Dear design office,

We supply walking guides, rescue teams and cadet units in Europe, and we want our own lensatic compass. They take a bearing on a distant mark and read it in the same glance. They also lay the compass flat on a map, and march at night by counting clicks.

Scales must be in degrees and in mils (6400 to the circle). Bearings should be good to 3 degrees. The dial should settle within 6 seconds from 30 degrees off, and swing freely when held 8 degrees out of level. Each night click must be 3 degrees, as our courses teach.

The cover must open flat and stay wherever it is put, yet move with less than 4 N at its edge. People lean on it when open, so allow 25 N there.

It goes in a belt pouch: at most 65 mm wide and 30 mm thick when shut, and 120 mm long with its holding loop out. Keep it under 180 g. The loop must take a 20 mm thumb and a 300 N snatch on a lanyard. Expect rain, grit, -20 to 60 °C, and drops of 0.8 m onto hard ground. Rain must not reach the dial.

We plan 50,000 a year at a works cost of no more than 18 euros. That rules out much hand fitting or wasted metal.

The maker is a general small-goods works with machining, die casting, presswork, plastics and rubber moulding, forging, wire and spring forming, heat treatment, plating and painting. It buys optics, bearings, fasteners and standard springs from the usual trade suppliers.

Regards,
Purchasing, field equipment

## Design

## What the bearing and the pouch ask for

Everything round the dial must be non-magnetic, which rules out steel for the body. Three loads size the structure: 300 N on the loop, 25 N on the open lid's edge, and a 0.8 m drop that must not blunt the dial's bearing. The program's specification enters 333 N and 0.9 m, a little above the brief; the sums here use the brief's loads.

The pouch would allow a 65 mm body. Shells of the same wall grow roughly with the square of the diameter, so the 145 g estimated for a 54 mm lid would become 145 x (65/54)² = 210 g. The lid therefore stays at 54 mm and the dial at 39.5 mm.

## A brass box that folds over its own sights

The sighting wire sits in the lid, and the lens and slit in an arm at the opposite side. With the lid upright and the arm raised 60 degrees, slit and wire are about 68 mm apart. Folded, the arm lies on the bezel under the lid, and the stack is 25.6 mm high over the screw heads.

A moulded plastic body would be light, but the lid's friction springs press on the hinge ears all the time, and plastic creeps. A case turned from brass bar needs about 240 g of metal for a 40 g case. The cost aim decides for shells drawn from 1.2 mm brass C260. That wall leaves 0.6 mm behind the bezel's groove and gives the M1.6 wire screws 3.4 pitches of thread, backed by lock nuts.

## Steadying the dial without liquid

Liquid damping is quick, but the capsule holds about 13 ml. Over 80 K a light oil would grow by nearly 1 ml, which calls for a diaphragm and a bubble-free filling step. I choose air and a copper cup: the moving magnet drives eddy currents in the wall, which brake it and vanish at rest. The needle's tail passes 0.8 mm from the copper.

A needle of hardened stainless steel 420 would be cheaper, but it is a weak magnet. In this outline it keeps an estimated 0.4 T, and the dial would take 16 to 20 s to settle. The drag grows with the square of the magnetism, so 6 s calls for √(20/6) = 1.8 times as much. The needle is therefore an iron-chromium-cobalt strip, blanked soft, aged and magnetised. It costs more, but keeps about 0.8 T, twice as much, which brings 20 s down to 20/2² = 5 s.

## Saving the point in a fall

The dial hangs by a sapphire jewel on a hardened 420 pivot with a 0.2 mm tip radius. A lever that lifts the dial when the lid shuts would add pieces, and would protect nothing while the compass is open. Instead the jewel slides in the hub and bears on a soft rubber cap. In a fall the hub sinks 0.5 mm, and its rubber cushion lands on the pivot post. At an estimated 3 N a mm, the cap then puts about 0.5 x 3 = 1.5 N on the point as the cushion lands, and at most (0.5 + 0.5) x 3 = 3 N if the cushion is squeezed flat. Upside down, the hub has 0.4 mm of lift, less than the jewel's 0.9 mm hollow, so it cannot leave the point.

The acrylic cover is cemented to the cup, with a rubber band round the joint. The case squeezes the band from 1.75 to 1.3 mm. The cover is solid wherever the band presses on it, because a thin floor there could bow onto the hub. Two unequal tangs fit notches in the case, so the index goes in only one way.

## Clicks that can be counted

The bezel carries 120 serrations, one every 3 degrees. A ball and coil spring would need a housing in a 1.2 mm wall. A phosphor bronze tongue, riveted outside the case, needs only two holes. Its nose sits between two teeth with an estimated 1.2 N. Four lugs, bent into the case's groove after fitting, retain the bezel without screws.

## A lid that stays put

A notched detent holds only at its notches, so friction does the work. Two nested U brackets of 2.5 mm brass turn on a 3.4 mm pin, with a disc spring of 140 N at each side. Each spring slips first at its inner edge, 1.85 mm from the axis. With friction of 0.15, the torque is 2 x 0.15 x 140 x 1.85 = 78 N mm, or 1.2 N at the tab, 66 mm away.

Two studs stop the lid at 180 degrees. A 25 N push gives 25 x 66 = 1,650 N mm. The studs act at a lever of 5.2 mm, so each takes 160 N, or 30 MPa of shear in its 2.6 mm shank. The push comes 1.5 mm from the ear, which adds 160 x 1.5 / 1.73 = 140 MPa of bending.

## Thumb loop and lens arm on one axle

A separate axle for each would lengthen the rear bracket. Here the arm turns on a 4 mm brass tube, and the loop's ends turn inside it. The loop is 3.2 mm spring-temper brass wire, with an opening of 22.8 x 24.2 mm. Treated as a ring under 300 N, its crown sees 0.318 x 300 x 13 = 1,240 N mm, or about 390 MPa; the wire yields above 600 MPa. The axle is level with the rear bracket's rivets, so a straight pull does not tip the bracket.

The lens has a focal length of 60 mm and comes about 57 mm from the scale with the arm at 60 degrees, so it magnifies an upright image. The bracket's back wall stops the arm at 74 degrees.

## Making 50,000 a year

Case, lid, bezel and cup are drawn, then pierced, so the holes keep their places. The case's rim and groove are turned in one chucking. Brackets, arm and click spring come from progressive dies; pivot holes are reamed after bending. The loop and sighting wire are bent on a wire machine. The hinge pin, studs and collars are cold headed, while post, hub and pivot are turned. The arm's tube is cut from drawn stock. Window, cover and dial are moulded in acrylic; the first two have draft in their recesses and a flat for the gate scar. The rubber band and cap are compression moulded, and the cushion is die cut. Lens, jewel, rivets, screws, nuts, disc springs and wave washers are bought.

## Order of assembly

1. Set the stop studs in the case bracket, then, in a nest, rivet both brackets and the click spring to the case.
2. Fill the arrow under the dial and the dot under the cover with phosphorescent paint. Build the rotor and balance it with its paint on, hang it on its pivot in the cup, cement the cover and fit the band.
3. Turn the capsule until its tangs drop in, and cement it.
4. Fill the window's course lines with the same paint, cement the window into the bezel, push it on and bend the lugs.
5. Stake the lens, fit arm and washers, flange the tube, solder the collars on the loop and spring it in.
6. Rivet the lid to its bracket in a nest, fit the wire, nest the hinge with its disc springs, and peen the pin until the lid holds.

## Check against the brief

- **Clicks:** met; 3 degrees each. With nothing that glows, following a course at night would still take a light. A north arrow under the dial, the window's course lines and a dot at the index, from which the clicks are counted, are therefore sunk in the acrylic and filled with phosphorescent paint; how long they stay readable after a charge has to be tested.
- **Scales:** met; the divisions are 5 degrees and 20 mils each. Without figures they would have to be counted from north, so every 30 degrees and every 400 mils carry one, 1.3 mm high, with the mils in hundreds.
- **Bearing within 3 degrees:** to be tested on known marks, together with whether mark and scale can be read in one glance. Play in the rivet holes could put the wire 1.3 mm off, or 1.3/68 = 1.1 degrees, so the brackets are riveted in a nest.
- **Settling in 6 s:** to be tested; estimated at 4 to 5 s with the iron-chromium-cobalt needle, a quarter of what 420 would take. The time must be measured before release.
- **Free at 8 degrees:** met; the cushion meets the pivot at 10 degrees.
- **Lid flat, staying put, under 4 N:** it opens 180 degrees; holding and force are to be tested, since both depend on peening. On a map the case lies on its flat floor, and the open lid's screw heads stay 2 x 13 - 25.6 = 0.4 mm clear.
- **25 N on the lid:** to be tested, above all the case wall round the hinge rivets.
- **Size:** met with the loop straight out; about 54.5 mm wide with the click spring, 25.6 mm thick, 106 mm long. Folded under the case, the loop brings the thickness to about 35 mm, so it must lie straight in the pouch.
- **Under 180 g:** met on the estimate of 145 g.
- **20 mm thumb:** met; the opening is 22.8 x 24.2 mm.
- **300 N on the loop:** to be tested. The rear bracket's flanges come close to yield at their rivet holes; before release the stress there must be worked out more closely, and the 1.2 mm strip made thicker if it leaves no margin.
- **0.8 m drop:** to be tested; only the bearing has been worked out, and not for a fall on the side, where the load on pivot and jewel has still to be calculated.
- **Rain, grit and temperature:** not yet met for rain; the rest is to be tested. The capsule is sealed, but water can get between it and the window, where it may blur the scales or freeze. The bezel needs a seal against this, which isn't in the model yet.
- **18 euros:** not costed. Drawn shells, moulded acrylic, riveted joints and bought small parts serve it.

design.py (build123d, millimetres) builds the pieces and their assembly, and ends with product, the parts list, where each made piece names the folder of its shop programs.

FILE: design.py
"""Lensatic compass in a round brass case: shut, with the hinge toward -y and the thumb loop swung out toward +y."""
from math import acos, asin, atan2, cos, degrees, hypot, radians, sin, sqrt, tan

from build123d import *


# Lid and case
WALL, CORNER = 1.2, 1.5  # drawn half-hard brass, and its inside radius
LID_R, SLOT_W, SLOT_L, SLOT_CORNER, SLOT_EDGE = 27, 6.5, 31.7, 0.6, 0.4
LID_Z, LID_TOP, SKIRT_GAP = 14.7, 24, 12.5  # heights, and the gap for the lens arm
CLICK_GAP = (5, 4)  # the skirt clears the click spring even if the lid is shut past the raised arm
TAB_R, TAB_BEND, NOTCH_Y, NOTCH_ANGLE = 4.1, 0.6, 29.6, 100
CASE_R, CASE_H, MOUTH = 23.75, 15.7, 0.5  # the bezel turns on its rim, whose chamfer leads the seal in
GROOVE_Z, GROOVE_W, GROOVE_DEPTH = 11.95, 1.5, 0.6  # for the bezel's lugs
RIVET_Z, BRACKET_H = 7.25, 8.5  # of both brackets on the case

# Sighting wire
WIRE_D, WIRE_BEND, WIRE_HOLE_D, WIRE_HOLE_Y = 0.4, 0.5, 1.4, 19.2
HOOK_R, HOOK_ANGLE = 1.25, 190  # under each screw head
SCREW_Y, SCREW_HEAD, SCREW_SLOT = 22.1, (3.2, 1.2), (0.5, 0.9)
SCREW_D, SCREW_PITCH, SCREW_L = 1.6, 0.35, 3  # ISO metric M1.6
NUT_FLATS, NUT_H = 3.2, 1.3  # ISO 4032: it locks the screw in the tapped lid

# Hinge
STRAP_T, HINGE_W, HINGE_Y, EYE_R = 2.5, 29.6, -35.2, 4.25
CASE_STRAP_BEND = 3.5  # inside radius
LID_STRAP_BEND = 2  # the tightest that the strip bears
STRAP_ARC = 9  # each half of a bracket's back follows its shell so far
HINGE_Z, LID_STRAP_H = 13, 7.5
EAR_SPLAY = 1.5  # the outer ears are bent so far open; peening the pin draws them in on the disc springs
PIN_HOLE, PIN_D, PIN_HEAD = 3.5, 3.4, (4.4, 0.9)
RIVET_D, RIVET_HOLE, RIVET_HEAD, HINGE_RIVET_ANGLE = 2.5, 2.6, (4.4, 1.5), 7.5  # DIN 660
RIVET_TAIL = (4, 0.7)  # set low inside the shells
STOP_HEAD, STOP_SINK = (4, 2.5), 3.6  # two studs, riveted flush, stop the lid when it lies flat

# Rear bracket and thumb loop
REAR_T, REAR_W, REAR_Y, REAR_BEND = WALL, 14.5, 39.1, 1
FLANGE_FLAT, FLANGE_ARC, REAR_RIVET_ANGLE = 1.3, 10, 24.5
AXLE_Y, AXLE_Z = 34.4, RIVET_Z
TUBE_D, TUBE_WALL, AXLE_HOLE = 4, 0.35, 4.03  # the arm turns on a tube that is flanged fast in the bracket
LOOP_D, LOOP_R, LOOP_BEND, LOOP_REACH = 3.2, 13, 5, 30.5  # spring-temper wire, which yields above 600 MPa
LOOP_END = 2.2  # each end is sprung so deep into the tube
LOOP_FREE = 2  # the bow is bent so many degrees further than it sits, and presses on the tube's flanges with 16 N
COLLAR_D, COLLAR_H, COLLAR_TAPER, COLLAR_BORE = 5, 0.7, (4, 0.7), 3.4

# Non-magnetic springs keep lid and arm where they are put: bore, outside and thickness
HINGE_SPRING, ARM_WASHER = (3.7, 8, 0.35), (4.1, 6, 0.25)  # they press with 140 N and 10 N
WASHER_FREE, WASHER_GAP = 0.7, 0.5  # both are drawn free

# Lens arm
ARM_T, ARM_W, ARM_BEND, ARM_LEAN = WALL, REAR_W - 2 * (REAR_T + WASHER_GAP), 1.2, 14
CURL_R, CURL_ANGLE = 1.95, 295  # as formed; it is then reamed to the tube
LENS_Y, LENS_D, SLIT_W, SLIT_L = 0.4, 10, 1.2, 5
PADDLE_R = 11.5  # round the lens
LENS_EDGE, LENS_SAG = 0.85, 0.2  # focal length 60
SEAT_D, SEAT_DEPTH, LEDGE_D = 10.1, 0.9, 9.2  # the lens lies on a ledge
STAKE_R, STAKE_W, STAKE_DEPTH, LIP = 5.6, 0.4, 0.35, 0.25

# Bezel and window
BEZEL_T, BEZEL_PLAY, BEZEL_TOP, BEZEL_BEND, BEZEL_BORE = 0.8, 0.1, 18.3, 1.6, 42.5
LUGS, LUG_W, LUG_SLIT, LUG_Z, LUG_BEND, LUG_FLAT = 4, 4, 0.7, 13.4, (0.65, -50), 0.3
LUG_ANGLE = 45  # the lugs are bent in where no bracket stands in the punch's way
CLICKS, TOOTH_H = 120, 0.65  # a knurl of 90 degrees
WINDOW_T, CEMENT, GATE_FLAT, LINE_W, LINE_DEPTH = 1.2, 0.1, 0.4, 0.3, 0.15
COURSE_LINES = [(270, 10), (315, 5)]  # angle, length

# Click spring: an upright tongue between two rivets
CLICK_T, CLICK_BEND, CLICK_ANGLE, CLICK_SPAN = 0.3, 0.9, 180, 18  # the span is the angle from the tongue to each rivet
CLICK_Z, FOOT_H, FOOT_END, FOOT_CORNER = 5.25, 6.5, 3.3, 1
TONGUE_Z, TONGUE_W, TONGUE_SLOT, TONGUE_LEAN, TONGUE_L = 5, 6, 1.2, 18, 9.2
NOSE_W, NOSE_L, NOSE_ANGLE, NOSE_R = 1.6, 1.7, 46, 0.15  # a point that reaches into a gap between two teeth
NOSE_SLOPE = 60  # it hooks downward, so that the bezel wedges it aside on its way on

# Capsule and rotor
CUP_T, CUP_R, CUP_TOP, CUP_BEND = 0.6, 21.25, 12, 1.8
BOSS_R, BOSS_H, BOSS_SLOPE, BOSS_HOLE = 3, 1, 30, 4.6
COVER_T, COVER_FLOOR, COVER_STEP, COVER_PLAY, BRIM_R, BRIM_Z = 1.2, 2.9, 0.6, 0.1, 22.25, 14.3
TANGS, TANG_R, TANG_PLAY = [(270, 3), (90, 2)], 23.5, (0.05, 0.2)  # angle and width: they key the index to the sight line, one way round
SEAL_H, SEAL_BORE = 4, 41.6
POST_FOOT, POST_NECK, POST_BORE = (5.5, BOSS_H), (4.5, 2), 1.25
PIVOT_D, PIVOT_L, POINT_ANGLE, POINT_R = 1.2, 8, 40, 0.2
JEWEL_D, JEWEL_H, VEE_ANGLE, VEE_R, VEE_DEPTH = 3, 1.5, 90, 0.25, 0.9
HUB_D, HUB_BORE, HUB_SPIGOT, HUB_RIM = 5.5, 3.1, 4.45, (5.3, 0.4)
CAP_T, CAP_SKIRT, CAP_PIP = 0.8, 1.5, (2, 0.4)
CUSHION_D, CUSHION_BORE, CUSHION_T = 5, 2.8, 0.5
DIAL_D, DIAL_T, DIAL_Z, ROTOR_HOLE = 39.5, 1.2, 6.6, 4.5
TICK_W, TICK_DEPTH, TICK_SHORT, TICK_LONG = 0.15, 0.1, 1.2, 2.2
SCALES = [(19.3, 320, 5), (15.2, 72, 2)]  # 20 mils and 5 degrees: outer radius, ticks, ticks to each long one
FIGURES = [(16.15, 16, 4), (12.05, 12, 30)]  # hundreds of mils, and degrees: middle radius, figures, step
FIGURE_W, FIGURE_H, FIGURE_PITCH = 0.6, 1.15, 1  # between the middles of the strokes, and from digit to digit
STROKES = ["01 04 15 45", "15", "01 13 23 24 45", "01 15 23 45", "02 23 15", "01 02 23 35 45", "01 04 23 35 45", "01 15",
           "01 04 15 23 45", "01 02 23 15 45"]  # of the digits 0 to 9, between points 0 to 5 in rows of two from the top left
NORTH_ARROW, INDEX_DOT = (4, 5, 9.2), (1.4, 10.2)  # for phosphorescent paint: width, radius of base and point; diameter, radius
NEEDLE_W, NEEDLE_T, NEEDLE_BOSS, NEEDLE_POINT = 5, 1, 9.5, 3
KEY_D, KEY_SLOT, KEY_Y = 1.45, (2, 1.5), 16.5  # a pin of the dial in a slot of the needle
BEARING = 90  # that the index reads as the compass lies

# Worked out
LID_IN, BEZEL_IN, LID_STRAP_Z = LID_TOP - WALL, BEZEL_TOP - BEZEL_T, LID_Z + LID_STRAP_H / 2
BOSS_Z, POINT_Z, NEEDLE_Z = WALL + BOSS_H, WALL + PIVOT_L, DIAL_Z - NEEDLE_T
JEWEL_Z, HUB_Z, HUB_TOP = POINT_Z - VEE_DEPTH, NEEDLE_Z - HUB_RIM[1], POINT_Z - VEE_DEPTH + JEWEL_H
BEZEL_R, ARM_TOP = CASE_R + BEZEL_PLAY + BEZEL_T, BEZEL_TOP + ARM_T
EAR_X, COLLAR_X = HINGE_W / 2 - STRAP_T, REAR_W / 2 + TUBE_WALL
HINGE_RIVETS = [270 - HINGE_RIVET_ANGLE, 270 + HINGE_RIVET_ANGLE]
REAR_RIVETS = [90 - REAR_RIVET_ANGLE, 90 + REAR_RIVET_ANGLE]
CLICK_RIVETS = [CLICK_ANGLE - CLICK_SPAN, CLICK_ANGLE + CLICK_SPAN]
LOW = (Align.CENTER, Align.CENTER, Align.MIN)


def ray(r, angle):
    return Vector(r, 0).rotate(Axis.Z, angle)


def radial(r, angles, z):
    """Places on a wall of radius r, with their z axes outward."""
    return [Rot(0, 0, a) * Location((r, 0, z), (0, 90, 0)) for a in angles]


def both_sides(x, y, z):
    """Places left and right on a hinge's axis, with their z axes outward."""
    return [Location((s * x, y, z), (0, 90 * s, 0)) for s in (-1, 1)]


def middle(start, heading, t, run):
    """Middle line of bent sheet. A run lists its flats, and its bends as (inside radius, angle)."""
    at, way, edges = Vector(start), ray(1, heading), []
    with BuildLine():
        for step in run:
            curve = JernArc(at, way, step[0] + t / 2, step[1]) if isinstance(step, tuple) else Line(at, at + way * step)
            at, way, edges = curve @ 1, curve % 1, [*edges, curve.edge()]
    return edges


def sheet(start, heading, t, run):
    """Section of bent sheet."""
    line = middle(start, heading, t, run)
    with BuildSketch() as section:
        trace(line, t)
    return section.sketch


def drawn(z, t, run):
    """A drawn shell whose underside meets the axis at z."""
    with BuildPart() as shell:
        with BuildSketch(Plane.XZ):
            add(sheet((0, z + t / 2), 0, t, run))
        revolve()
    return shell.part


def stepped(z, *steps):
    """Round steps (diameter, length), one on the other from z."""
    with BuildPart() as piece:
        for d, length in steps:
            with Locations((0, 0, z)):
                Cylinder(d / 2, length, align=LOW)
            z += length
    return piece.part


def bent_wire(path, d):
    with BuildPart() as wire:
        with BuildSketch(Plane(path @ 0, z_dir=path % 0)):
            Circle(d / 2)
        sweep(path=path)
    return wire.part


def dome(d, h):
    with BuildPart() as cap:
        with BuildSketch(Plane.XZ):
            with BuildLine():
                TangentArc((0, h), (d / 2, 0), tangent=(1, 0))
                Polyline((d / 2, 0), (0, 0), (0, h))
            make_face()
        revolve()
    return cap.part


LID_RUN = [LID_R - WALL - CORNER, (CORNER, -90), LID_IN - CORNER - LID_Z]
TAB_RUN = [*LID_RUN[:2], (TAB_BEND, 90), TAB_R]


def make_lid():
    with BuildPart() as tab:
        add(drawn(LID_IN, WALL, TAB_RUN))
        with BuildSketch() as outline:
            with Locations((0, LID_R)):
                Circle(TAB_R)
                Rectangle(2 * TAB_R, TAB_R, align=(Align.CENTER, Align.MAX))
            with Locations((0, NOTCH_Y)):
                Polygon((0, 0), *[ray(TAB_R, 90 + s * NOTCH_ANGLE / 2) for s in (-1, 1)], align=None, mode=Mode.SUBTRACT)
            fillet(outline.vertices().sort_by(Axis.Y)[-3:], SLOT_CORNER)
        extrude(amount=LID_TOP, mode=Mode.INTERSECT)
    with BuildPart() as lid:
        add(drawn(LID_IN, WALL, LID_RUN))
        with Locations((0, LID_R)):
            Box(SKIRT_GAP, SKIRT_GAP, LID_IN - CORNER, align=LOW, mode=Mode.SUBTRACT)
        add(tab.part)
        with BuildSketch(Plane.XY.offset(LID_IN)):
            RectangleRounded(SLOT_W, SLOT_L, SLOT_CORNER)
            for y, d in ((WIRE_HOLE_Y, WIRE_HOLE_D), (SCREW_Y, SCREW_D)):
                with Locations((0, y), (0, -y)):
                    Circle(d / 2)
        extrude(amount=WALL, mode=Mode.SUBTRACT)
        fillet(lid.faces().sort_by(Axis.Z)[-1].inner_wires().sort_by(SortBy.LENGTH)[-1].edges(), SLOT_EDGE)
        with Locations(Pos(ray(LID_R, CLICK_ANGLE)) * Pos(0, 0, LID_Z)):
            Box(4 * WALL, *CLICK_GAP, align=LOW, mode=Mode.SUBTRACT)
        with Locations(radial(LID_R, HINGE_RIVETS, LID_STRAP_Z)):
            Hole(RIVET_HOLE / 2, 2 * WALL)
    return lid.part


def wire_path():
    """Under the slot, up through both holes and clockwise round each screw."""
    low, high, reach = LID_IN - WIRE_D / 2, LID_TOP + WIRE_D / 2, SCREW_Y - WIRE_HOLE_Y
    lead = ray(sqrt(reach**2 - HOOK_R**2), 90 + degrees(asin(HOOK_R / reach)))
    half = [Vector(0, WIRE_HOLE_Y, low), Vector(0, WIRE_HOLE_Y, high), Vector(0, WIRE_HOLE_Y, high) + lead]
    with BuildLine() as path:
        FilletPolyline(*[p.rotate(Axis.Z, 180) for p in half[::-1]], *half, radius=WIRE_BEND)
        for turn in (0, 180):
            JernArc(half[-1].rotate(Axis.Z, turn), lead.rotate(Axis.Z, turn), HOOK_R, -HOOK_ANGLE)
    return path.wire()


def make_sighting_wire():
    return bent_wire(wire_path(), WIRE_D)


def make_wire_screw():
    with BuildPart() as screw:
        add([dome(*SCREW_HEAD), stepped(-SCREW_L, (SCREW_D, SCREW_L))])
        with Locations((0, 0, SCREW_HEAD[1])):
            Box(SCREW_SLOT[0], SCREW_HEAD[0], 2 * SCREW_SLOT[1], mode=Mode.SUBTRACT)
    return screw.part


def make_lock_nut():
    with BuildPart() as nut:
        with BuildSketch():
            RegularPolygon(NUT_FLATS / 2, 6, major_radius=False)
        extrude(amount=NUT_H)
        Hole(SCREW_D / 2)
    return nut.part


def strap_run(r, x, bend):
    """Half of a hinge bracket's back, and the y at which its ear begins."""
    centre, a = r + STRAP_T + bend, radians(STRAP_ARC)
    flat = (x - bend - centre * sin(a)) / cos(a)
    return [(r, STRAP_ARC), flat, (bend, -90 - STRAP_ARC)], flat * sin(a) - centre * cos(a)


def eye_tangent(corner, z, side):
    """Where an ear's edge from that corner meets its eye at height z."""
    reach = Vector(corner) - (HINGE_Y, z)
    return (reach.normalized() * EYE_R).rotate(Axis.Z, side * degrees(acos(EYE_R / reach.length))) + (HINGE_Y, z)


# Each hinge bracket: its shell's radius, the inside of its ears, their bend radius, and the middle and height of its back
CASE_STRAP = (CASE_R, EAR_X, CASE_STRAP_BEND, RIVET_Z, BRACKET_H)
LID_STRAP = (LID_R, EAR_X - WASHER_GAP - STRAP_T, LID_STRAP_BEND, LID_STRAP_Z, LID_STRAP_H)
STOP_EDGE = eye_tangent((strap_run(*LID_STRAP[:3])[1], LID_Z + LID_STRAP_H), HINGE_Z, 1)
STOP_Z = HINGE_Z - (EYE_R + STOP_HEAD[0] / 2) * EYE_R / (STOP_EDGE.Y - HINGE_Z)  # under that edge of the lid's ear, turned over


def ear(r, x, bend, z, h, low):
    """An ear seen along the pin. Its lowest hole lies at that height."""
    corners = [(strap_run(r, x, bend)[1], z + s * h / 2) for s in (-1, 1)]
    with BuildSketch() as outline:
        Polygon(eye_tangent(corners[0], low, -1), *corners, eye_tangent(corners[1], HINGE_Z, 1), align=None)
        with Locations((HINGE_Y, (HINGE_Z + low) / 2)):
            SlotOverall(HINGE_Z - low + 2 * EYE_R, 2 * EYE_R, 90)
    return outline.sketch


def hinge_bracket(r, x, bend, z, h, low):
    with BuildPart() as bracket:
        with BuildSketch(Plane.XY.offset(z)):
            add(sheet((0, -r - STRAP_T / 2), 0, STRAP_T, strap_run(r, x, bend)[0]))
        extrude(amount=h / 2, both=True)
        with BuildSketch(Plane.YZ.offset(x)):
            add(ear(r, x, bend, z, h, low))
            with Locations((HINGE_Y, HINGE_Z)):
                Circle(PIN_HOLE / 2, mode=Mode.SUBTRACT)
        extrude(amount=STRAP_T)
        mirror(about=Plane.YZ)
        with Locations(radial(r, HINGE_RIVETS, z)):
            Hole(RIVET_HOLE / 2, STRAP_T + 1)
    return bracket.part


def make_case_bracket():
    with BuildPart() as bracket:
        add(hinge_bracket(*CASE_STRAP, STOP_Z))
        with Locations(both_sides(HINGE_W / 2, HINGE_Y, STOP_Z)):
            CounterSinkHole(RIVET_HOLE / 2, STOP_SINK / 2, STRAP_T, 90)
    return bracket.part


def make_lid_bracket():
    return hinge_bracket(*LID_STRAP, HINGE_Z)


def make_hinge_pin():
    with BuildPart() as pin:
        add(stepped(0, (PIN_D, HINGE_W / 2), PIN_HEAD))
        fillet(pin.edges().sort_by(Axis.Z)[-1], PIN_HEAD[1] / 2)
        mirror(about=Plane.XY)
    return pin.part


def make_hinge_disc_spring():
    (bore, d, t), h = HINGE_SPRING, WASHER_FREE / 2
    with BuildPart() as disc:
        with BuildSketch(Plane.XZ):
            Polygon((bore / 2, h), (bore / 2, h - t), (d / 2, -h), (d / 2, t - h), align=None)
        revolve()
    return disc.part


def make_arm_wave_washer():
    bore, d, t = ARM_WASHER
    with BuildPart() as washer:
        with BuildSketch(Plane.YZ):
            with BuildLine():
                SagittaArc((-d / 2, (t - WASHER_FREE) / 2), (d / 2, (t - WASHER_FREE) / 2), WASHER_FREE - t)
            trace(line_width=t)
        extrude(amount=d, both=True)
        add(make_washer(bore, d, 2 * WASHER_FREE), mode=Mode.INTERSECT)
    return washer.part


def make_stop_stud():
    """As set: its shank fills the hole and the countersink."""
    with BuildPart() as stud:
        add(stepped(-STRAP_T - STOP_HEAD[1], STOP_HEAD, (RIVET_HOLE, STRAP_T)))
        fillet(stud.edges().sort_by(Axis.Z)[0], 0.4)
        Cone(0, STOP_SINK / 2, STOP_SINK / 2, align=(Align.CENTER, Align.CENTER, Align.MAX))
    return stud.part


def make_rivet(grip):
    with BuildPart() as rivet:
        Cylinder(RIVET_D / 2, grip, align=LOW)
        add(dome(*RIVET_TAIL), rotation=(180, 0, 0))
        with Locations((0, 0, grip)):
            add(dome(*RIVET_HEAD))
    return rivet.part


def rear_run():
    """Half of the rear bracket: back wall, side wall, and the flange on the case."""
    x, r, outer = REAR_W / 2 + REAR_BEND, CASE_R + REAR_T + REAR_BEND, REAR_BEND + REAR_T
    y = sqrt(r**2 + FLANGE_FLAT**2 - x**2)
    slant = degrees(atan2(x, y) + atan2(FLANGE_FLAT, r))
    flange = [FLANGE_FLAT, (CASE_R, -FLANGE_ARC), FLANGE_FLAT]
    return [REAR_W / 2 - outer, (REAR_BEND, -90), REAR_Y - outer - y, (REAR_BEND, 90 - slant), *flange]


def make_rear_bracket():
    with BuildPart() as bracket:
        with BuildSketch(Plane.XY.offset(RIVET_Z)):
            add(sheet((0, REAR_Y - REAR_T / 2), 0, REAR_T, rear_run()))
        extrude(amount=BRACKET_H / 2, both=True)
        fillet(bracket.faces().sort_by(Axis.X)[-1].edges().filter_by(Plane.XY), REAR_T)
        mirror(about=Plane.YZ)
        with Locations(Location((0, AXLE_Y, AXLE_Z), (0, 90, 0))):
            Hole(AXLE_HOLE / 2)
        with Locations(radial(CASE_R, REAR_RIVETS, RIVET_Z)):
            Hole(RIVET_HOLE / 2, 2 * REAR_T)
    return bracket.part


def make_arm_pivot():
    """As set: both ends are flanged over the rear bracket's walls."""
    with BuildPart() as tube:
        add(stepped(0, (TUBE_D, REAR_W / 2), (COLLAR_D, TUBE_WALL)))
        mirror(about=Plane.XY)
        Hole(TUBE_D / 2 - TUBE_WALL)
    return tube.part


def loop_path():
    bow = LOOP_REACH - LOOP_R
    with BuildLine() as path:
        CenterArc((0, bow), LOOP_R, 0, 180)
        for s in (-1, 1):
            FilletPolyline((s * (COLLAR_X - LOOP_END), 0), (s * LOOP_R, 0), (s * LOOP_R, bow), radius=LOOP_BEND)
    return path.wire()


def make_thumb_loop():
    return bent_wire(loop_path(), LOOP_D)


def make_loop_collar():
    """Soldered on the loop, whose own spring presses it on the tube's flange."""
    with BuildPart() as collar:
        Cylinder(COLLAR_D / 2, COLLAR_H, align=LOW)
        with Locations((0, 0, COLLAR_H)):
            Cone(COLLAR_D / 2, COLLAR_TAPER[0] / 2, COLLAR_TAPER[1], align=LOW)
        Hole(COLLAR_BORE / 2)
    return collar.part


def arm_run():
    """From the tip: the plate on the bezel, the leaning leg, and the curl round the tube."""
    lean, r = radians(ARM_LEAN), CURL_R + ARM_T / 2
    leg = (BEZEL_TOP + ARM_T / 2 - AXLE_Z + r * sin(lean)) / cos(lean)
    plate = AXLE_Y - r * cos(lean) - leg * sin(lean) - LENS_Y + PADDLE_R
    setback = (ARM_BEND + ARM_T / 2) * tan(radians(90 - ARM_LEAN) / 2)
    return [plate - setback, (ARM_BEND, ARM_LEAN - 90), leg - setback, (CURL_R, CURL_ANGLE)]


def arm_outline(length):
    """Paddle, neck and sighting slit, about the lens."""
    with BuildSketch() as outline:
        Circle(PADDLE_R)
        Rectangle(ARM_W, length, align=(Align.CENTER, Align.MIN))
        fillet(outline.vertices().group_by(Axis.Y)[-2], PADDLE_R / 2)
        with Locations((0, -PADDLE_R)):
            Rectangle(SLIT_W, 2 * SLIT_L, mode=Mode.SUBTRACT)
    return outline.sketch

def make_lens_arm(staked=True):
    with BuildPart() as arm:
        with BuildSketch(Plane.YZ):
            add(sheet((LENS_Y - PADDLE_R, BEZEL_TOP + ARM_T / 2), 0, ARM_T, arm_run()))
        extrude(amount=2 * PADDLE_R, both=True)
        with BuildSketch(Pos(0, LENS_Y)):
            add(arm_outline(REAR_Y))
        extrude(amount=LID_TOP, mode=Mode.INTERSECT)
        with Locations(Location((0, AXLE_Y, AXLE_Z), (0, 90, 0))):
            Hole(AXLE_HOLE / 2)
        with Locations((0, LENS_Y, ARM_TOP)):
            CounterBoreHole(LEDGE_D / 2, SEAT_D / 2, SEAT_DEPTH)
        if staked:  # a ring punch raises a thin lip over the lens's edge
            lip = [(LENS_D / 2 - LIP, 0), (STAKE_R - STAKE_W / 2, 0), (LENS_D / 2, LIP)]
            groove = [(STAKE_R - STAKE_W / 2, 0), (STAKE_R, -STAKE_DEPTH), (STAKE_R + STAKE_W / 2, 0)]
            for points, mode in ((lip, Mode.ADD), (groove, Mode.SUBTRACT)):
                with BuildSketch(Plane((0, LENS_Y, ARM_TOP), (1, 0, 0), (0, -1, 0))):
                    Polygon(*points, align=None)
                revolve(axis=Axis((0, LENS_Y, 0), (0, 0, 1)), mode=mode)
    return arm.part


def make_lens():
    with BuildPart() as lens:
        Cylinder(LENS_D / 2, LENS_EDGE / 2, align=LOW)
        with Locations((0, 0, LENS_EDGE / 2)):
            add(dome(LENS_D, LENS_SAG))
        mirror(about=Plane.XY)
    return lens.part

# The click spring is drawn free: a gap between two teeth holds its nose 0.5 further out, where it presses with about 1.2 N.
CLICK_X, CLICK_FOOT = CASE_R + CLICK_T / 2, (CASE_R - CLICK_BEND) * tan(radians(CLICK_SPAN / 2))
FOOT_RUN = [CLICK_FOOT, (CLICK_BEND, CLICK_SPAN), CLICK_FOOT + FOOT_END]
TONGUE_RUN = [TONGUE_SLOT / 2, (CLICK_BEND, -TONGUE_LEAN), TONGUE_L, (CLICK_BEND, 90 + TONGUE_LEAN + NOSE_SLOPE)]


def click_outline(side, neck, top):
    """The foot, out to each side, and the tongue, which narrows up to its neck."""
    half = [(TONGUE_W / 2, TONGUE_Z), (NOSE_W / 2, neck), (NOSE_W / 2, top)]
    with BuildSketch() as outline:
        with Locations((0, CLICK_Z)):
            RectangleRounded(2 * side, FOOT_H, FOOT_CORNER)
        with Locations((0, TONGUE_Z + FOOT_H / 2)):
            Rectangle(TONGUE_W + 2 * TONGUE_SLOT, FOOT_H, mode=Mode.SUBTRACT)
        with Locations([(s * (TONGUE_W + TONGUE_SLOT) / 2, TONGUE_Z) for s in (-1, 1)]):
            Circle(TONGUE_SLOT / 2, mode=Mode.SUBTRACT)
        Polygon(*half, *[(-x, y) for x, y in half[::-1]], align=None)
    return outline.sketch


def click_nose():
    half, w = radians(NOSE_ANGLE / 2), NOSE_W / 2
    apex = NOSE_L + NOSE_R / sin(half) - NOSE_R
    with BuildSketch() as nose:
        Polygon((0, w), (0, -w), (apex - w / tan(half), -w), (apex, 0), (apex - w / tan(half), w), align=None)
        fillet(nose.vertices().sort_by(Axis.X)[-1], NOSE_R)
    return nose.sketch


def make_click_spring():
    neck, end = (edge @ 1 for edge in middle((CLICK_X, TONGUE_Z), 90, CLICK_T, TONGUE_RUN)[-2:])
    side = (middle((CLICK_X, 0), 90, CLICK_T, FOOT_RUN)[-1] @ 1).Y
    with BuildPart() as spring:
        with BuildSketch(Plane.XY.offset(CLICK_Z)):
            add(sheet((CLICK_X, 0), 90, CLICK_T, FOOT_RUN))
        extrude(amount=FOOT_H / 2, both=True)
        mirror(about=Plane.XZ)
        with Locations((CASE_R, 0, TONGUE_Z)):
            Box(TONGUE_W, TONGUE_W, FOOT_H, align=LOW, mode=Mode.SUBTRACT)
        with BuildSketch(Plane.XZ):
            add(sheet((CLICK_X, TONGUE_Z), 90, CLICK_T, TONGUE_RUN))
        extrude(amount=TONGUE_W / 2, both=True)
        with BuildSketch(Plane.YZ):
            add(click_outline(side, neck.Y, BEZEL_TOP))
        extrude(amount=LID_R, mode=Mode.INTERSECT)
        with BuildSketch(Pos(end.X, 0, end.Y) * Rot(0, -NOSE_SLOPE, 0)):
            add(click_nose(), rotation=180)
        extrude(amount=CLICK_T / 2, both=True)
        with Locations(radial(CASE_R, (-CLICK_SPAN, CLICK_SPAN), CLICK_Z)):
            Hole(RIVET_HOLE / 2, 2 * CLICK_T)
    return spring.part


CASE_RUN = [CASE_R - WALL - CORNER, (CORNER, 90), CASE_H - WALL - CORNER]
CASE_HOLES = radial(CASE_R, HINGE_RIVETS + REAR_RIVETS, RIVET_Z) + radial(CASE_R, CLICK_RIVETS, CLICK_Z)


def make_case():
    with BuildPart() as case:
        add(drawn(0, WALL, CASE_RUN))
        chamfer(case.edges().group_by(Axis.Z)[-1].sort_by(SortBy.LENGTH)[0], MOUTH)
        with BuildSketch(Plane.XY.offset(GROOVE_Z)):
            Circle(LID_R)
            Circle(CASE_R - GROOVE_DEPTH, mode=Mode.SUBTRACT)
        extrude(amount=GROOVE_W, mode=Mode.SUBTRACT)
        for angle, width in TANGS:  # notches for the capsule cover
            with Locations(Rot(0, 0, angle) * Pos(CASE_R, 0, BRIM_Z - TANG_PLAY[1])):
                Box(4 * WALL, width + 2 * TANG_PLAY[0], CASE_H, align=LOW, mode=Mode.SUBTRACT)
        with Locations(CASE_HOLES):
            Hole(RIVET_HOLE / 2, 2 * WALL)
    return case.part


BEZEL_RUN = [BEZEL_R - BEZEL_T - BEZEL_BEND, (BEZEL_BEND, -90), BEZEL_IN - BEZEL_BEND - LUG_Z]
LUG_L = radians(-LUG_BEND[1]) * (LUG_BEND[0] + BEZEL_T / 2) + LUG_FLAT


def under_teeth(width):
    """What lies below the serrations, so wide at each lug."""
    with BuildPart() as blocks:
        with PolarLocations(BEZEL_R, LUGS):
            Box(4 * BEZEL_T, width, LUG_Z, align=LOW)
    return blocks.part


def make_bezel(lugs_bent=True):
    with BuildPart() as bezel:
        add(drawn(BEZEL_IN, BEZEL_T, [*BEZEL_RUN, LUG_L]))
        Hole(BEZEL_BORE / 2)
        add(under_teeth(LUG_W + 2 * LUG_SLIT), mode=Mode.SUBTRACT)
        add(drawn(BEZEL_IN, BEZEL_T, BEZEL_RUN + ([LUG_BEND, LUG_FLAT] if lugs_bent else [LUG_L])) & under_teeth(LUG_W))
        with Locations((0, 0, LUG_Z)):
            Cylinder(BEZEL_R + TOOTH_H, BEZEL_RUN[-1], align=LOW, mode=Mode.SUBTRACT)
        with BuildSketch(Plane.XY.offset(LUG_Z)):  # the serrated band
            Polygon(*[ray(BEZEL_R + TOOTH_H * (k % 2 - 0.5), k * 180 / CLICKS) for k in range(2 * CLICKS)], align=None)
            Circle(BEZEL_R - BEZEL_T, mode=Mode.SUBTRACT)
        extrude(amount=BEZEL_RUN[-1])
    return bezel.part


def make_window():
    r = BEZEL_R - BEZEL_T - CEMENT
    with BuildPart() as window:
        with Locations((0, 0, CASE_H)):
            Cylinder(r, BEZEL_IN - CASE_H, align=LOW)
        fillet(window.edges().sort_by(Axis.Z)[-1], BEZEL_BEND)
        with BuildSketch(Plane.XY.offset(CASE_H)):  # leaves a rim that runs on the case
            Circle(r - WINDOW_T - GATE_FLAT / 2)
        extrude(amount=BEZEL_IN - WINDOW_T - CASE_H, taper=2, mode=Mode.SUBTRACT)
        fillet(window.edges(Select.LAST).sort_by(Axis.Z)[-1], WINDOW_T / 3)
        split(bisect_by=Plane.YZ.offset(r - GATE_FLAT), keep=Keep.BOTTOM)  # room for the gate's scar
        with BuildSketch(Plane.XY.offset(BEZEL_IN - WINDOW_T)):
            for angle, length in COURSE_LINES:
                with PolarLocations(BEZEL_BORE / 2 - length / 2, 1, angle):
                    Rectangle(length, 2 * LINE_W)
        extrude(amount=LINE_DEPTH, mode=Mode.SUBTRACT)
    return window.part


def cup_run():
    """The boss for the pivot post, the floor and the wall."""
    slope, arcs = radians(BOSS_SLOPE), 2 * CUP_BEND + CUP_T
    flank = (BOSS_H - arcs * (1 - cos(slope))) / sin(slope)
    floor = CUP_R - CUP_T - CUP_BEND - BOSS_R - arcs * sin(slope) - flank * cos(slope)
    return [BOSS_R, (CUP_BEND, -BOSS_SLOPE), flank, (CUP_BEND, BOSS_SLOPE), floor, (CUP_BEND, 90), CUP_TOP - WALL - CUP_T - CUP_BEND]


def make_damping_cup():
    with BuildPart() as cup:
        add(drawn(BOSS_Z, CUP_T, cup_run()))
        Hole(BOSS_HOLE / 2)
    return cup.part


def make_capsule_cover():
    """A disc that is solid up to the brim, so that the seal's squeeze doesn't bow it onto the hub. The brim backs the seal,
    and its tangs lie in the case's notches, just under the window's rim."""
    bottom, top = CUP_TOP - COVER_STEP, BRIM_Z + COVER_T
    with BuildPart() as cover:
        add(stepped(bottom, (2 * (CUP_R - CUP_T - COVER_PLAY), COVER_STEP), (2 * CUP_R, BRIM_Z - CUP_TOP), (2 * BRIM_R, COVER_T)))
        with BuildSketch(Plane.XY.offset(BRIM_Z)):
            for angle, width in TANGS:
                with PolarLocations(TANG_R, 1, angle):
                    Rectangle(TANG_R - CUP_R, width, align=(Align.MAX, Align.CENTER))
        extrude(amount=COVER_T)
        split(bisect_by=Plane.YZ.offset(BRIM_R - GATE_FLAT), keep=Keep.BOTTOM)  # room for the gate's scar
        with BuildSketch(Plane.XY.offset(top)):
            Circle(CUP_R - COVER_T)
        extrude(amount=bottom + COVER_FLOOR - top, taper=2, mode=Mode.SUBTRACT)
        fillet(cover.edges(Select.LAST).sort_by(Axis.Z)[0], COVER_T / 2)
        with BuildSketch(Plane.XY.offset(bottom)):
            with Locations((0, -DIAL_D / 2)):  # index line
                Rectangle(LINE_W, 0.3 * DIAL_D, align=(Align.CENTER, Align.MIN))
            with Locations((0, -INDEX_DOT[1])):  # the clicks are counted from here
                Circle(INDEX_DOT[0] / 2)
        extrude(amount=LINE_DEPTH, mode=Mode.SUBTRACT)
    return cover.part


def make_capsule_seal():
    """Drawn free: it is stretched over cup and cover, which it centres on each other, and squeezed in the case."""
    return make_washer(SEAL_BORE, 2 * (CASE_R - WALL), SEAL_H)


def make_pivot_post():
    """Its foot is caught between the cup's boss and the case's floor. In a fall the hub's cushion lands on its top."""
    with BuildPart() as post:
        add(stepped(0, POST_FOOT, POST_NECK))
        Hole(POST_BORE / 2)
    return post.part


def round_point(angle, radius, height):
    """A cone with a ball tip."""
    with BuildPart() as cone:
        with BuildSketch(Plane.XZ):
            with BuildLine():
                tip = JernArc((0, height), (1, 0), radius, angle / 2 - 90) @ 1
                Polyline(tip, (tip.X + tip.Y * tan(radians(angle / 2)), 0), (0, 0), (0, height))
            make_face()
        revolve()
    return cone.part


def make_pivot():
    with BuildPart() as pivot:
        Cylinder(PIVOT_D / 2, 2 * PIVOT_L, align=LOW)
        add(round_point(POINT_ANGLE, POINT_R, PIVOT_L), mode=Mode.INTERSECT)
    return pivot.part


def make_jewel():
    with BuildPart() as jewel:
        Cylinder(JEWEL_D / 2, JEWEL_H, align=LOW)
        chamfer(jewel.edges().filter_by(GeomType.CIRCLE), 0.15)
        add(round_point(VEE_ANGLE, VEE_R, VEE_DEPTH), mode=Mode.SUBTRACT)
    return jewel.part


def make_hub(rim=HUB_RIM):
    with BuildPart() as hub:
        add(stepped(NEEDLE_Z - rim[1], rim, (HUB_SPIGOT, NEEDLE_T + DIAL_T), (HUB_D, HUB_TOP - DIAL_Z - DIAL_T)))
        Hole(HUB_BORE / 2, HUB_TOP)  # right through: the jewel slides in it
    return hub.part


def make_washer(bore, d, height):
    with BuildPart() as washer:
        Cylinder(d / 2, height)
        Hole(bore / 2)
    return washer.part


def make_hub_cushion():
    return make_washer(CUSHION_BORE, CUSHION_D, CUSHION_T)


def make_hub_cap():
    """Soft rubber, cemented by its skirt. This pattern has no dial lifter: the crown bears on the jewel and gives
    at about 3 N a mm, so that a shock passes through cushion and post, and not through the point."""
    with BuildPart() as cap:
        add(stepped(-CAP_SKIRT, (HUB_D + 2 * CAP_T, CAP_SKIRT + CAP_T)))
        fillet(cap.edges().sort_by(Axis.Z)[-1], CAP_T)
        add(stepped(CAP_T, CAP_PIP))  # meets the cover when the compass is upside down
        add(stepped(-CAP_SKIRT, (HUB_D, CAP_SKIRT)), mode=Mode.SUBTRACT)
    return cap.part


def make_needle():
    """Pointed to the north; the heavier square tail balances the dip of the Earth's field."""
    r, w = DIAL_D / 2, NEEDLE_W / 2
    with BuildPart() as needle:
        with BuildSketch() as outline:
            Polygon((0, -r), (w, NEEDLE_POINT - r), (w, r), (-w, r), (-w, NEEDLE_POINT - r), align=None)
            Circle(NEEDLE_BOSS / 2)
            fillet(outline.vertices().filter_by_position(Axis.X, -w - 0.1, w + 0.1), NEEDLE_T / 2)
            Circle(ROTOR_HOLE / 2, mode=Mode.SUBTRACT)
            with Locations((0, KEY_Y)):
                SlotOverall(*KEY_SLOT, 90, mode=Mode.SUBTRACT)
        extrude(amount=NEEDLE_T)
    return needle.part


def figure(number):
    """A number in straight strokes, about its middle."""
    digits = str(number)
    with BuildSketch() as strokes:
        for k, digit in enumerate(digits):
            x = (k - (len(digits) - 1) / 2) * FIGURE_PITCH
            for stroke in STROKES[int(digit)].split():
                (top, left), (low, right) = (divmod(int(point), 2) for point in stroke)
                with Locations((x + (left + right - 1) / 2 * FIGURE_W, (2 - top - low) / 4 * FIGURE_H)):
                    Rectangle((right - left) * FIGURE_W + TICK_W, (low - top) / 2 * FIGURE_H + TICK_W)
    return strokes.sketch


def make_dial():
    """Both scales are sunk in its face, with their zero over the needle's point. They run clockwise, and their figures
    stand upright at the index as seen through the lens. The north arrow is sunk in the underside."""
    figures = [Rot(0, 0, 180 - k * 360 / count) * Pos(0, r) * face
               for r, count, step in FIGURES for k in range(count) for face in figure(k * step).faces()]
    with BuildPart() as dial:
        Cylinder(DIAL_D / 2, DIAL_T, align=LOW)
        Hole(ROTOR_HOLE / 2)
        with Locations((0, KEY_Y, -NEEDLE_T)):  # keys the scales to the needle
            Cylinder(KEY_D / 2, NEEDLE_T, align=LOW)
        with BuildSketch(Plane.XY.offset(DIAL_T)):
            for r, count, every in SCALES:
                for k in range(every):
                    with PolarLocations(r, count // every, 270 + k * 360 / count):
                        Rectangle(TICK_SHORT if k else TICK_LONG, TICK_W, align=(Align.MAX, Align.CENTER))
            add(figures)
        extrude(amount=-TICK_DEPTH, mode=Mode.SUBTRACT)
        width, base, point = NORTH_ARROW
        with BuildSketch():
            Polygon((0, -point), (width / 2, -base), (-width / 2, -base), align=None)
        extrude(amount=LINE_DEPTH, mode=Mode.SUBTRACT)
    return dial.part


if __name__ == "__main__":
    hinge_rivet, rear_rivet, click_rivet = (make_rivet(WALL + t) for t in (STRAP_T, REAR_T, CLICK_T))
    disc, washer, collar = make_hinge_disc_spring(), make_arm_wave_washer(), make_loop_collar()
    screw, nut, stud = make_wire_screw(), make_lock_nut(), make_stop_stud()
    hinge_places = radial(CASE_R - WALL, HINGE_RIVETS, RIVET_Z) + radial(LID_R - WALL, HINGE_RIVETS, LID_STRAP_Z)
    assembly = Compound(children=[
        Location() * make_case(),  # Case-1
        Location() * make_case_bracket(),  # Case bracket-1
        *[place * stud for place in both_sides(HINGE_W / 2, HINGE_Y, STOP_Z)],  # Stop stud
        *[place * hinge_rivet for place in hinge_places],  # Hinge rivet
        Location() * make_rear_bracket(),  # Rear bracket-1
        *[place * rear_rivet for place in radial(CASE_R - WALL, REAR_RIVETS, RIVET_Z)],  # Rear rivet
        Location((0, 0, 0), CLICK_ANGLE) * make_click_spring(),  # Click spring-1
        *[place * click_rivet for place in radial(CASE_R - WALL, CLICK_RIVETS, CLICK_Z)],  # Click rivet
        Location() * make_damping_cup(),  # Damping cup-1
        Location((0, 0, WALL)) * make_pivot_post(),  # Pivot post-1
        Location((0, 0, WALL)) * make_pivot(),  # Pivot-1
        Location() * make_hub(),  # Hub-1
        Location((0, 0, JEWEL_Z)) * make_jewel(),  # Jewel-1
        Location((0, 0, HUB_Z - CUSHION_T / 2)) * make_hub_cushion(),  # Hub cushion-1
        Location((0, 0, HUB_TOP)) * make_hub_cap(),  # Hub cap-1
        Location((0, 0, DIAL_Z), BEARING) * make_dial(),  # Dial-1
        Location((0, 0, NEEDLE_Z), BEARING) * make_needle(),  # Needle-1
        Location() * make_capsule_cover(),  # Capsule cover-1
        Location((0, 0, BRIM_Z - SEAL_H / 2)) * make_capsule_seal(),  # Capsule seal-1
        Location((0, 0, 0), LUG_ANGLE) * make_bezel(),  # Bezel-1
        Location() * make_window(),  # Window-1
        Location() * make_lens_arm(),  # Lens arm-1
        Location((0, LENS_Y, ARM_TOP - SEAT_DEPTH / 2)) * make_lens(),  # Lens-1
        *[place * washer for place in both_sides((ARM_W + WASHER_GAP) / 2, AXLE_Y, AXLE_Z)],  # Arm wave washer
        Location((0, AXLE_Y, AXLE_Z), (0, 90, 0)) * make_arm_pivot(),  # Arm pivot-1
        Location((0, AXLE_Y, AXLE_Z)) * make_thumb_loop(),  # Thumb loop-1
        *[place * collar for place in both_sides(COLLAR_X, AXLE_Y, AXLE_Z)],  # Loop collar
        Location() * make_lid(),  # Lid-1
        Location() * make_lid_bracket(),  # Lid bracket-1
        Location() * make_sighting_wire(),  # Sighting wire-1
        *[Location((0, y, LID_TOP + WIRE_D), slot) * screw for y, slot in ((SCREW_Y, 115), (-SCREW_Y, 45))],  # Wire screw
        *[Location((0, y, LID_IN - NUT_H)) * nut for y in (SCREW_Y, -SCREW_Y)],  # Lock nut
        *[place * disc for place in both_sides(EAR_X - WASHER_GAP / 2, HINGE_Y, HINGE_Z)],  # Hinge disc spring
        Location((0, HINGE_Y, HINGE_Z), (0, 90, 0)) * make_hinge_pin(),  # Hinge pin-1
    ])

    def put(name, way=(0, 0, 1), travel=20):
        return {"put": [name], "from": list(way), "travel": travel}

    def rivets(name, angles, first=1):
        return [put(f"{name}-{k}", ray(1, a), 5) for k, a in enumerate(angles, first)]

    WALL_EDGE = (REAR_Y - REAR_T - AXLE_Y, BRACKET_H / 2)  # of the rear bracket: it stops the raised arm
    ARM_UP = round(ARM_LEAN + degrees(atan2(*WALL_EDGE) + asin(CURL_R / hypot(*WALL_EDGE))), 1)
    LOOP_DOWN, LOOP_UP = -151.4, 120.5  # against the case, and against the shut lid
    RIVETED = [("Hinge rivet", 1, "Case-1", "Case bracket-1"), ("Hinge rivet", 3, "Lid-1", "Lid bracket-1"),
               ("Rear rivet", 1, "Case-1", "Rear bracket-1"), ("Click rivet", 1, "Case-1", "Click spring-1")]
    BROWN, OLIVE, DARK = "#a3814f oxidised brass", "#8c7943 oxidised brass", "#62543a oxidised brass"
    BELOW, LEFT, RIGHT = (0, 0, -1), (-1, 0, 0), (1, 0, 0)
    product = {
        "name": "Lensatic compass",
        "yearly": 50000,
        "pieces": {
            "Case": {"folder": "case", "material": "brass C260", "finish": BROWN},
            "Lid": {"folder": "lid", "material": "brass C260", "finish": BROWN},
            "Case bracket": {"folder": "case_bracket", "material": "brass C260", "finish": DARK},
            "Lid bracket": {"folder": "lid_bracket", "material": "brass C260", "finish": DARK},

            "Hinge pin": {"folder": "hinge_pin", "material": "brass C260", "finish": "blackened brass", "set": True},
            "Stop stud": {"folder": "stop_stud", "material": "brass C260", "finish": DARK, "set": True},
            "Rear bracket": {"folder": "rear_bracket", "material": "brass C260", "finish": "blackened brass"},
            "Arm pivot": {"folder": "arm_pivot", "material": "brass C260", "finish": "blackened brass", "set": True},
            "Thumb loop": {"folder": "thumb_loop", "material": "brass C260", "finish": OLIVE},
            "Loop collar": {"folder": "loop_collar", "material": "brass C260", "finish": DARK},
            "Lens arm": {"folder": "lens_arm", "material": "brass C260", "finish": OLIVE, "set": True},
            "Sighting wire": {"folder": "sighting_wire", "material": "copper", "finish": "copper", "flexible": True},
            "Bezel": {"folder": "bezel", "material": "brass C260", "finish": "brass", "set": True},
            "Window": {"folder": "window", "material": "acrylic", "finish": "clear"},
            "Click spring": {"folder": "click_spring", "material": "phosphor bronze", "finish": "bronze", "flexible": True},
            "Damping cup": {"folder": "damping_cup", "material": "copper", "finish": "copper", "inside": "white paint"},
            "Capsule cover": {"folder": "capsule_cover", "material": "acrylic", "finish": "clear"},
            "Capsule seal": {"folder": "capsule_seal", "material": "rubber EPDM", "finish": "black rubber"},
            "Pivot post": {"folder": "pivot_post", "material": "brass C360", "finish": "brass"},
            "Pivot": {"folder": "pivot", "material": "stainless steel 420", "finish": "stainless steel"},
            "Hub": {"folder": "hub", "material": "brass C260", "finish": "brass", "set": True},
            "Hub cushion": {"folder": "hub_cushion", "material": "rubber EPDM", "finish": "black rubber"},
            "Hub cap": {"folder": "hub_cap", "material": "rubber EPDM", "finish": "light grey rubber"},
            "Needle": {"folder": "needle", "material": "iron-chromium-cobalt", "finish": "dark grey paint"},
            "Dial": {"folder": "dial", "material": "acrylic", "finish": "clear"},
            "Lens": {"bought": f"biconvex glass lens {LENS_D} mm, focal length 60", "material": "glass", "finish": "clear"},
            "Jewel": {"bought": f"sapphire vee jewel {JEWEL_D} x {JEWEL_H}, radius {VEE_R}", "material": "sapphire", "finish": "clear"},
            **{name: {"bought": f"round head rivet DIN 660, {RIVET_D} x {length}", "material": "brass C260", "finish": DARK, "set": True}
               for name, length in (("Hinge rivet", 5), ("Rear rivet", 4), ("Click rivet", 3))},
            **{name: {"bought": f"{kind} {bore} x {d} x {t}, free height {WASHER_FREE}", "material": "beryllium bronze",
                      "finish": "blackened bronze", "flexible": True}
               for name, kind, (bore, d, t) in (("Hinge disc spring", "disc spring", HINGE_SPRING), ("Arm wave washer", "single wave washer", ARM_WASHER))},
            "Wire screw": {"bought": f"brass slotted round head screw M{SCREW_D} x {SCREW_L}", "material": "brass", "finish": OLIVE,
                           "threads": [{"male": True, "d": SCREW_D, "pitch": SCREW_PITCH, "from": [0, 0, 0], "to": [0, 0, -SCREW_L]}]},
            "Lock nut": {"bought": f"ISO4032 M{SCREW_D}", "material": "brass", "finish": OLIVE},
        },
        "bodies": {
            "case": ["Case-1"],
            "lid": ["Lid-1", "Lid bracket-1", "Hinge rivet-3", "Hinge rivet-4", "Sighting wire-1", "Wire screw-1", "Wire screw-2",
                    "Lock nut-1", "Lock nut-2"],
            "arm": ["Lens arm-1", "Lens-1"],
            "loop": ["Thumb loop-1", "Loop collar-1", "Loop collar-2"],
            "bezel": ["Bezel-1", "Window-1"],
            "dial": ["Hub-1", "Jewel-1", "Dial-1", "Needle-1", "Hub cushion-1", "Hub cap-1"],
        },

        "joins": [
            *[[f"{rivet}-{k}", piece, "stake"] for rivet, first, *pair in RIVETED for k in (first, first + 1) for piece in pair],
            ["Stop stud-1", "Case bracket-1", "stake"], ["Stop stud-2", "Case bracket-1", "stake"],
            ["Hinge pin-1", "Case bracket-1", "stake"], ["Lens arm-1", "Lens-1", "stake"], ["Arm pivot-1", "Rear bracket-1", "stake"],
            ["Loop collar-1", "Thumb loop-1", "solder"], ["Loop collar-2", "Thumb loop-1", "solder"],  # soft solder, which spares the temper
            ["Pivot-1", "Pivot post-1", "glue"], ["Pivot post-1", "Damping cup-1", "glue"],
            ["Damping cup-1", "Case-1", "glue"], ["Window-1", "Bezel-1", "glue"],
            ["Capsule cover-1", "Damping cup-1", "glue"],  # elastic cement
            # The seal is stretched over both, and the case squeezes it by a quarter
            ["Capsule seal-1", "Damping cup-1", "press"], ["Capsule seal-1", "Capsule cover-1", "press"],
            ["Jewel-1", "Hub cap-1", "glue"], ["Hub-1", "Needle-1", "stake"],
            ["Hub cushion-1", "Hub-1", "glue"], ["Hub cap-1", "Hub-1", "glue"],
        ],
        "joints": [
            {"name": "lid", "type": "hinge", "on": "case", "moves": "lid", "at": [0, HINGE_Y, HINGE_Z], "axis": [1, 0, 0],
             "range": [0, 180], "holds_by": ["Hinge disc spring-1", "Lid bracket-1"]},
            {"name": "arm", "type": "hinge", "on": "case", "moves": "arm", "at": [0, AXLE_Y, AXLE_Z], "axis": [-1, 0, 0],
             "range": [0, ARM_UP], "after": {"lid": 90}, "holds_by": ["Arm wave washer-1", "Lens arm-1"]},
            {"name": "loop", "type": "hinge", "on": "case", "moves": "loop", "at": [0, AXLE_Y, AXLE_Z], "axis": [1, 0, 0],
             "range": [LOOP_DOWN, LOOP_UP], "lifted": True, "holds_by": ["Loop collar-1", "Arm pivot-1"]},
            {"name": "bezel", "type": "hinge", "on": "case", "moves": "bezel", "at": [0, 0, CASE_H], "axis": [0, 0, 1],
             "holds_by": ["Click spring-1", "Bezel-1"]},
            # The dial turns without end; the Earth's field holds it north and its weight keeps it level
            {"name": "dial", "type": "ball", "on": "case", "moves": "dial", "at": [0, 0, POINT_Z], "axis": [0, 0, 1],
             "range": {"tilt": [-10, 10], "lean": [-10, 10], "turn": [-180, 180]}, "holds_by": "load"},
        ],
        "stops": [
            {"joint": "lid", "at": 0, "between": ["Lid-1", "Lens arm-1"]},
            {"joint": "lid", "at": 180, "between": ["Lid bracket-1", "Stop stud-1"]},
            {"joint": "arm", "at": 0, "between": ["Lens arm-1", "Bezel-1"]},
            {"joint": "arm", "at": ARM_UP, "between": ["Lens arm-1", "Rear bracket-1"]},
            {"joint": "loop", "at": LOOP_DOWN, "between": ["Thumb loop-1", "Case-1"]},
            {"joint": "loop", "at": LOOP_UP, "between": ["Thumb loop-1", "Lid-1"]},
        ],
        "bends": [["Click spring-1", "Bezel-1"]],
        "order": [
            {"put": ["Case-1"]},
            {"group": "bracket", "steps": [{"put": ["Case bracket-1"]}, put("Stop stud-1", RIGHT, 5), put("Stop stud-2", LEFT, 5)]},
            put("@bracket", (0, -1, 0)), *rivets("Hinge rivet", HINGE_RIVETS),
            put("Rear bracket-1", (0, 1, 0)), *rivets("Rear rivet", REAR_RIVETS),
            put("Click spring-1", LEFT), *rivets("Click rivet", CLICK_RIVETS),
            {"group": "rotor", "steps": [{"put": ["Hub-1"]}, put("Hub cap-1"), put("Jewel-1", BELOW), put("Dial-1", BELOW), put("Needle-1", BELOW),
                                         put("Hub cushion-1", BELOW)]},
            {"group": "capsule", "steps": [{"put": ["Damping cup-1"]}, put("Pivot post-1", BELOW), put("Pivot-1"), put("@rotor"),
                                           put("Capsule cover-1"), put("Capsule seal-1", BELOW)]},
            put("@capsule"),
            {"group": "bezel", "steps": [{"put": ["Window-1"]}, put("Bezel-1")]},
            put("@bezel"),
            {"group": "arm", "steps": [{"put": ["Lens arm-1"]}, put("Lens-1")]},
            put("@arm"), put("Arm wave washer-1"), put("Arm wave washer-2"), put("Arm pivot-1", RIGHT),
            {"group": "loop", "steps": [{"put": ["Thumb loop-1"]}, put("Loop collar-1", RIGHT, 5), put("Loop collar-2", LEFT, 5)]},
            put("@loop", (0, 1, 0)),  # one end is put in, and the other sprung over the flange
            {"group": "lid", "steps": [{"put": ["Lid-1"]}, put("Lid bracket-1", (0, -1, 0)), *rivets("Hinge rivet", HINGE_RIVETS, 3),
                                       {"put": ["Sighting wire-1"], "in_place": "threaded"},  # it takes its bends only here
                                       put("Wire screw-1"), put("Wire screw-2"), put("Lock nut-1", BELOW), put("Lock nut-2", BELOW),
                                       put("Hinge disc spring-1", LEFT), put("Hinge disc spring-2", RIGHT)]},  # on a short slave pin
            put("@lid"), put("Hinge pin-1", RIGHT, 40),  # it pushes the slave pin out
        ],
        "spec": {"size": [54, None, None], "grams": 145, "use": "held, outdoor", "drop_mm": 900,
                 "loads": [{"on": "Thumb loop-1", "newtons": 333, "way": [0, 1, 0], "at": [0, AXLE_Y + LOOP_REACH, AXLE_Z]}]},
        "show": [
            {"move": {"loop": 90}, "seconds": 0.6},
            {"move": {"lid": 180, "loop": 0}, "seconds": 1.4},
            {"move": {"arm": ARM_UP}, "seconds": 0.7},
            *[{"move": {"dial.turn": swing}, "seconds": 0.6} for swing in (-60, -20, -30)],
            {"move": {"bezel": BEARING - 30}, "seconds": 0.9},
            {"move": {"lid": 90, "arm": 60}, "seconds": 0.9},
        ],
    }
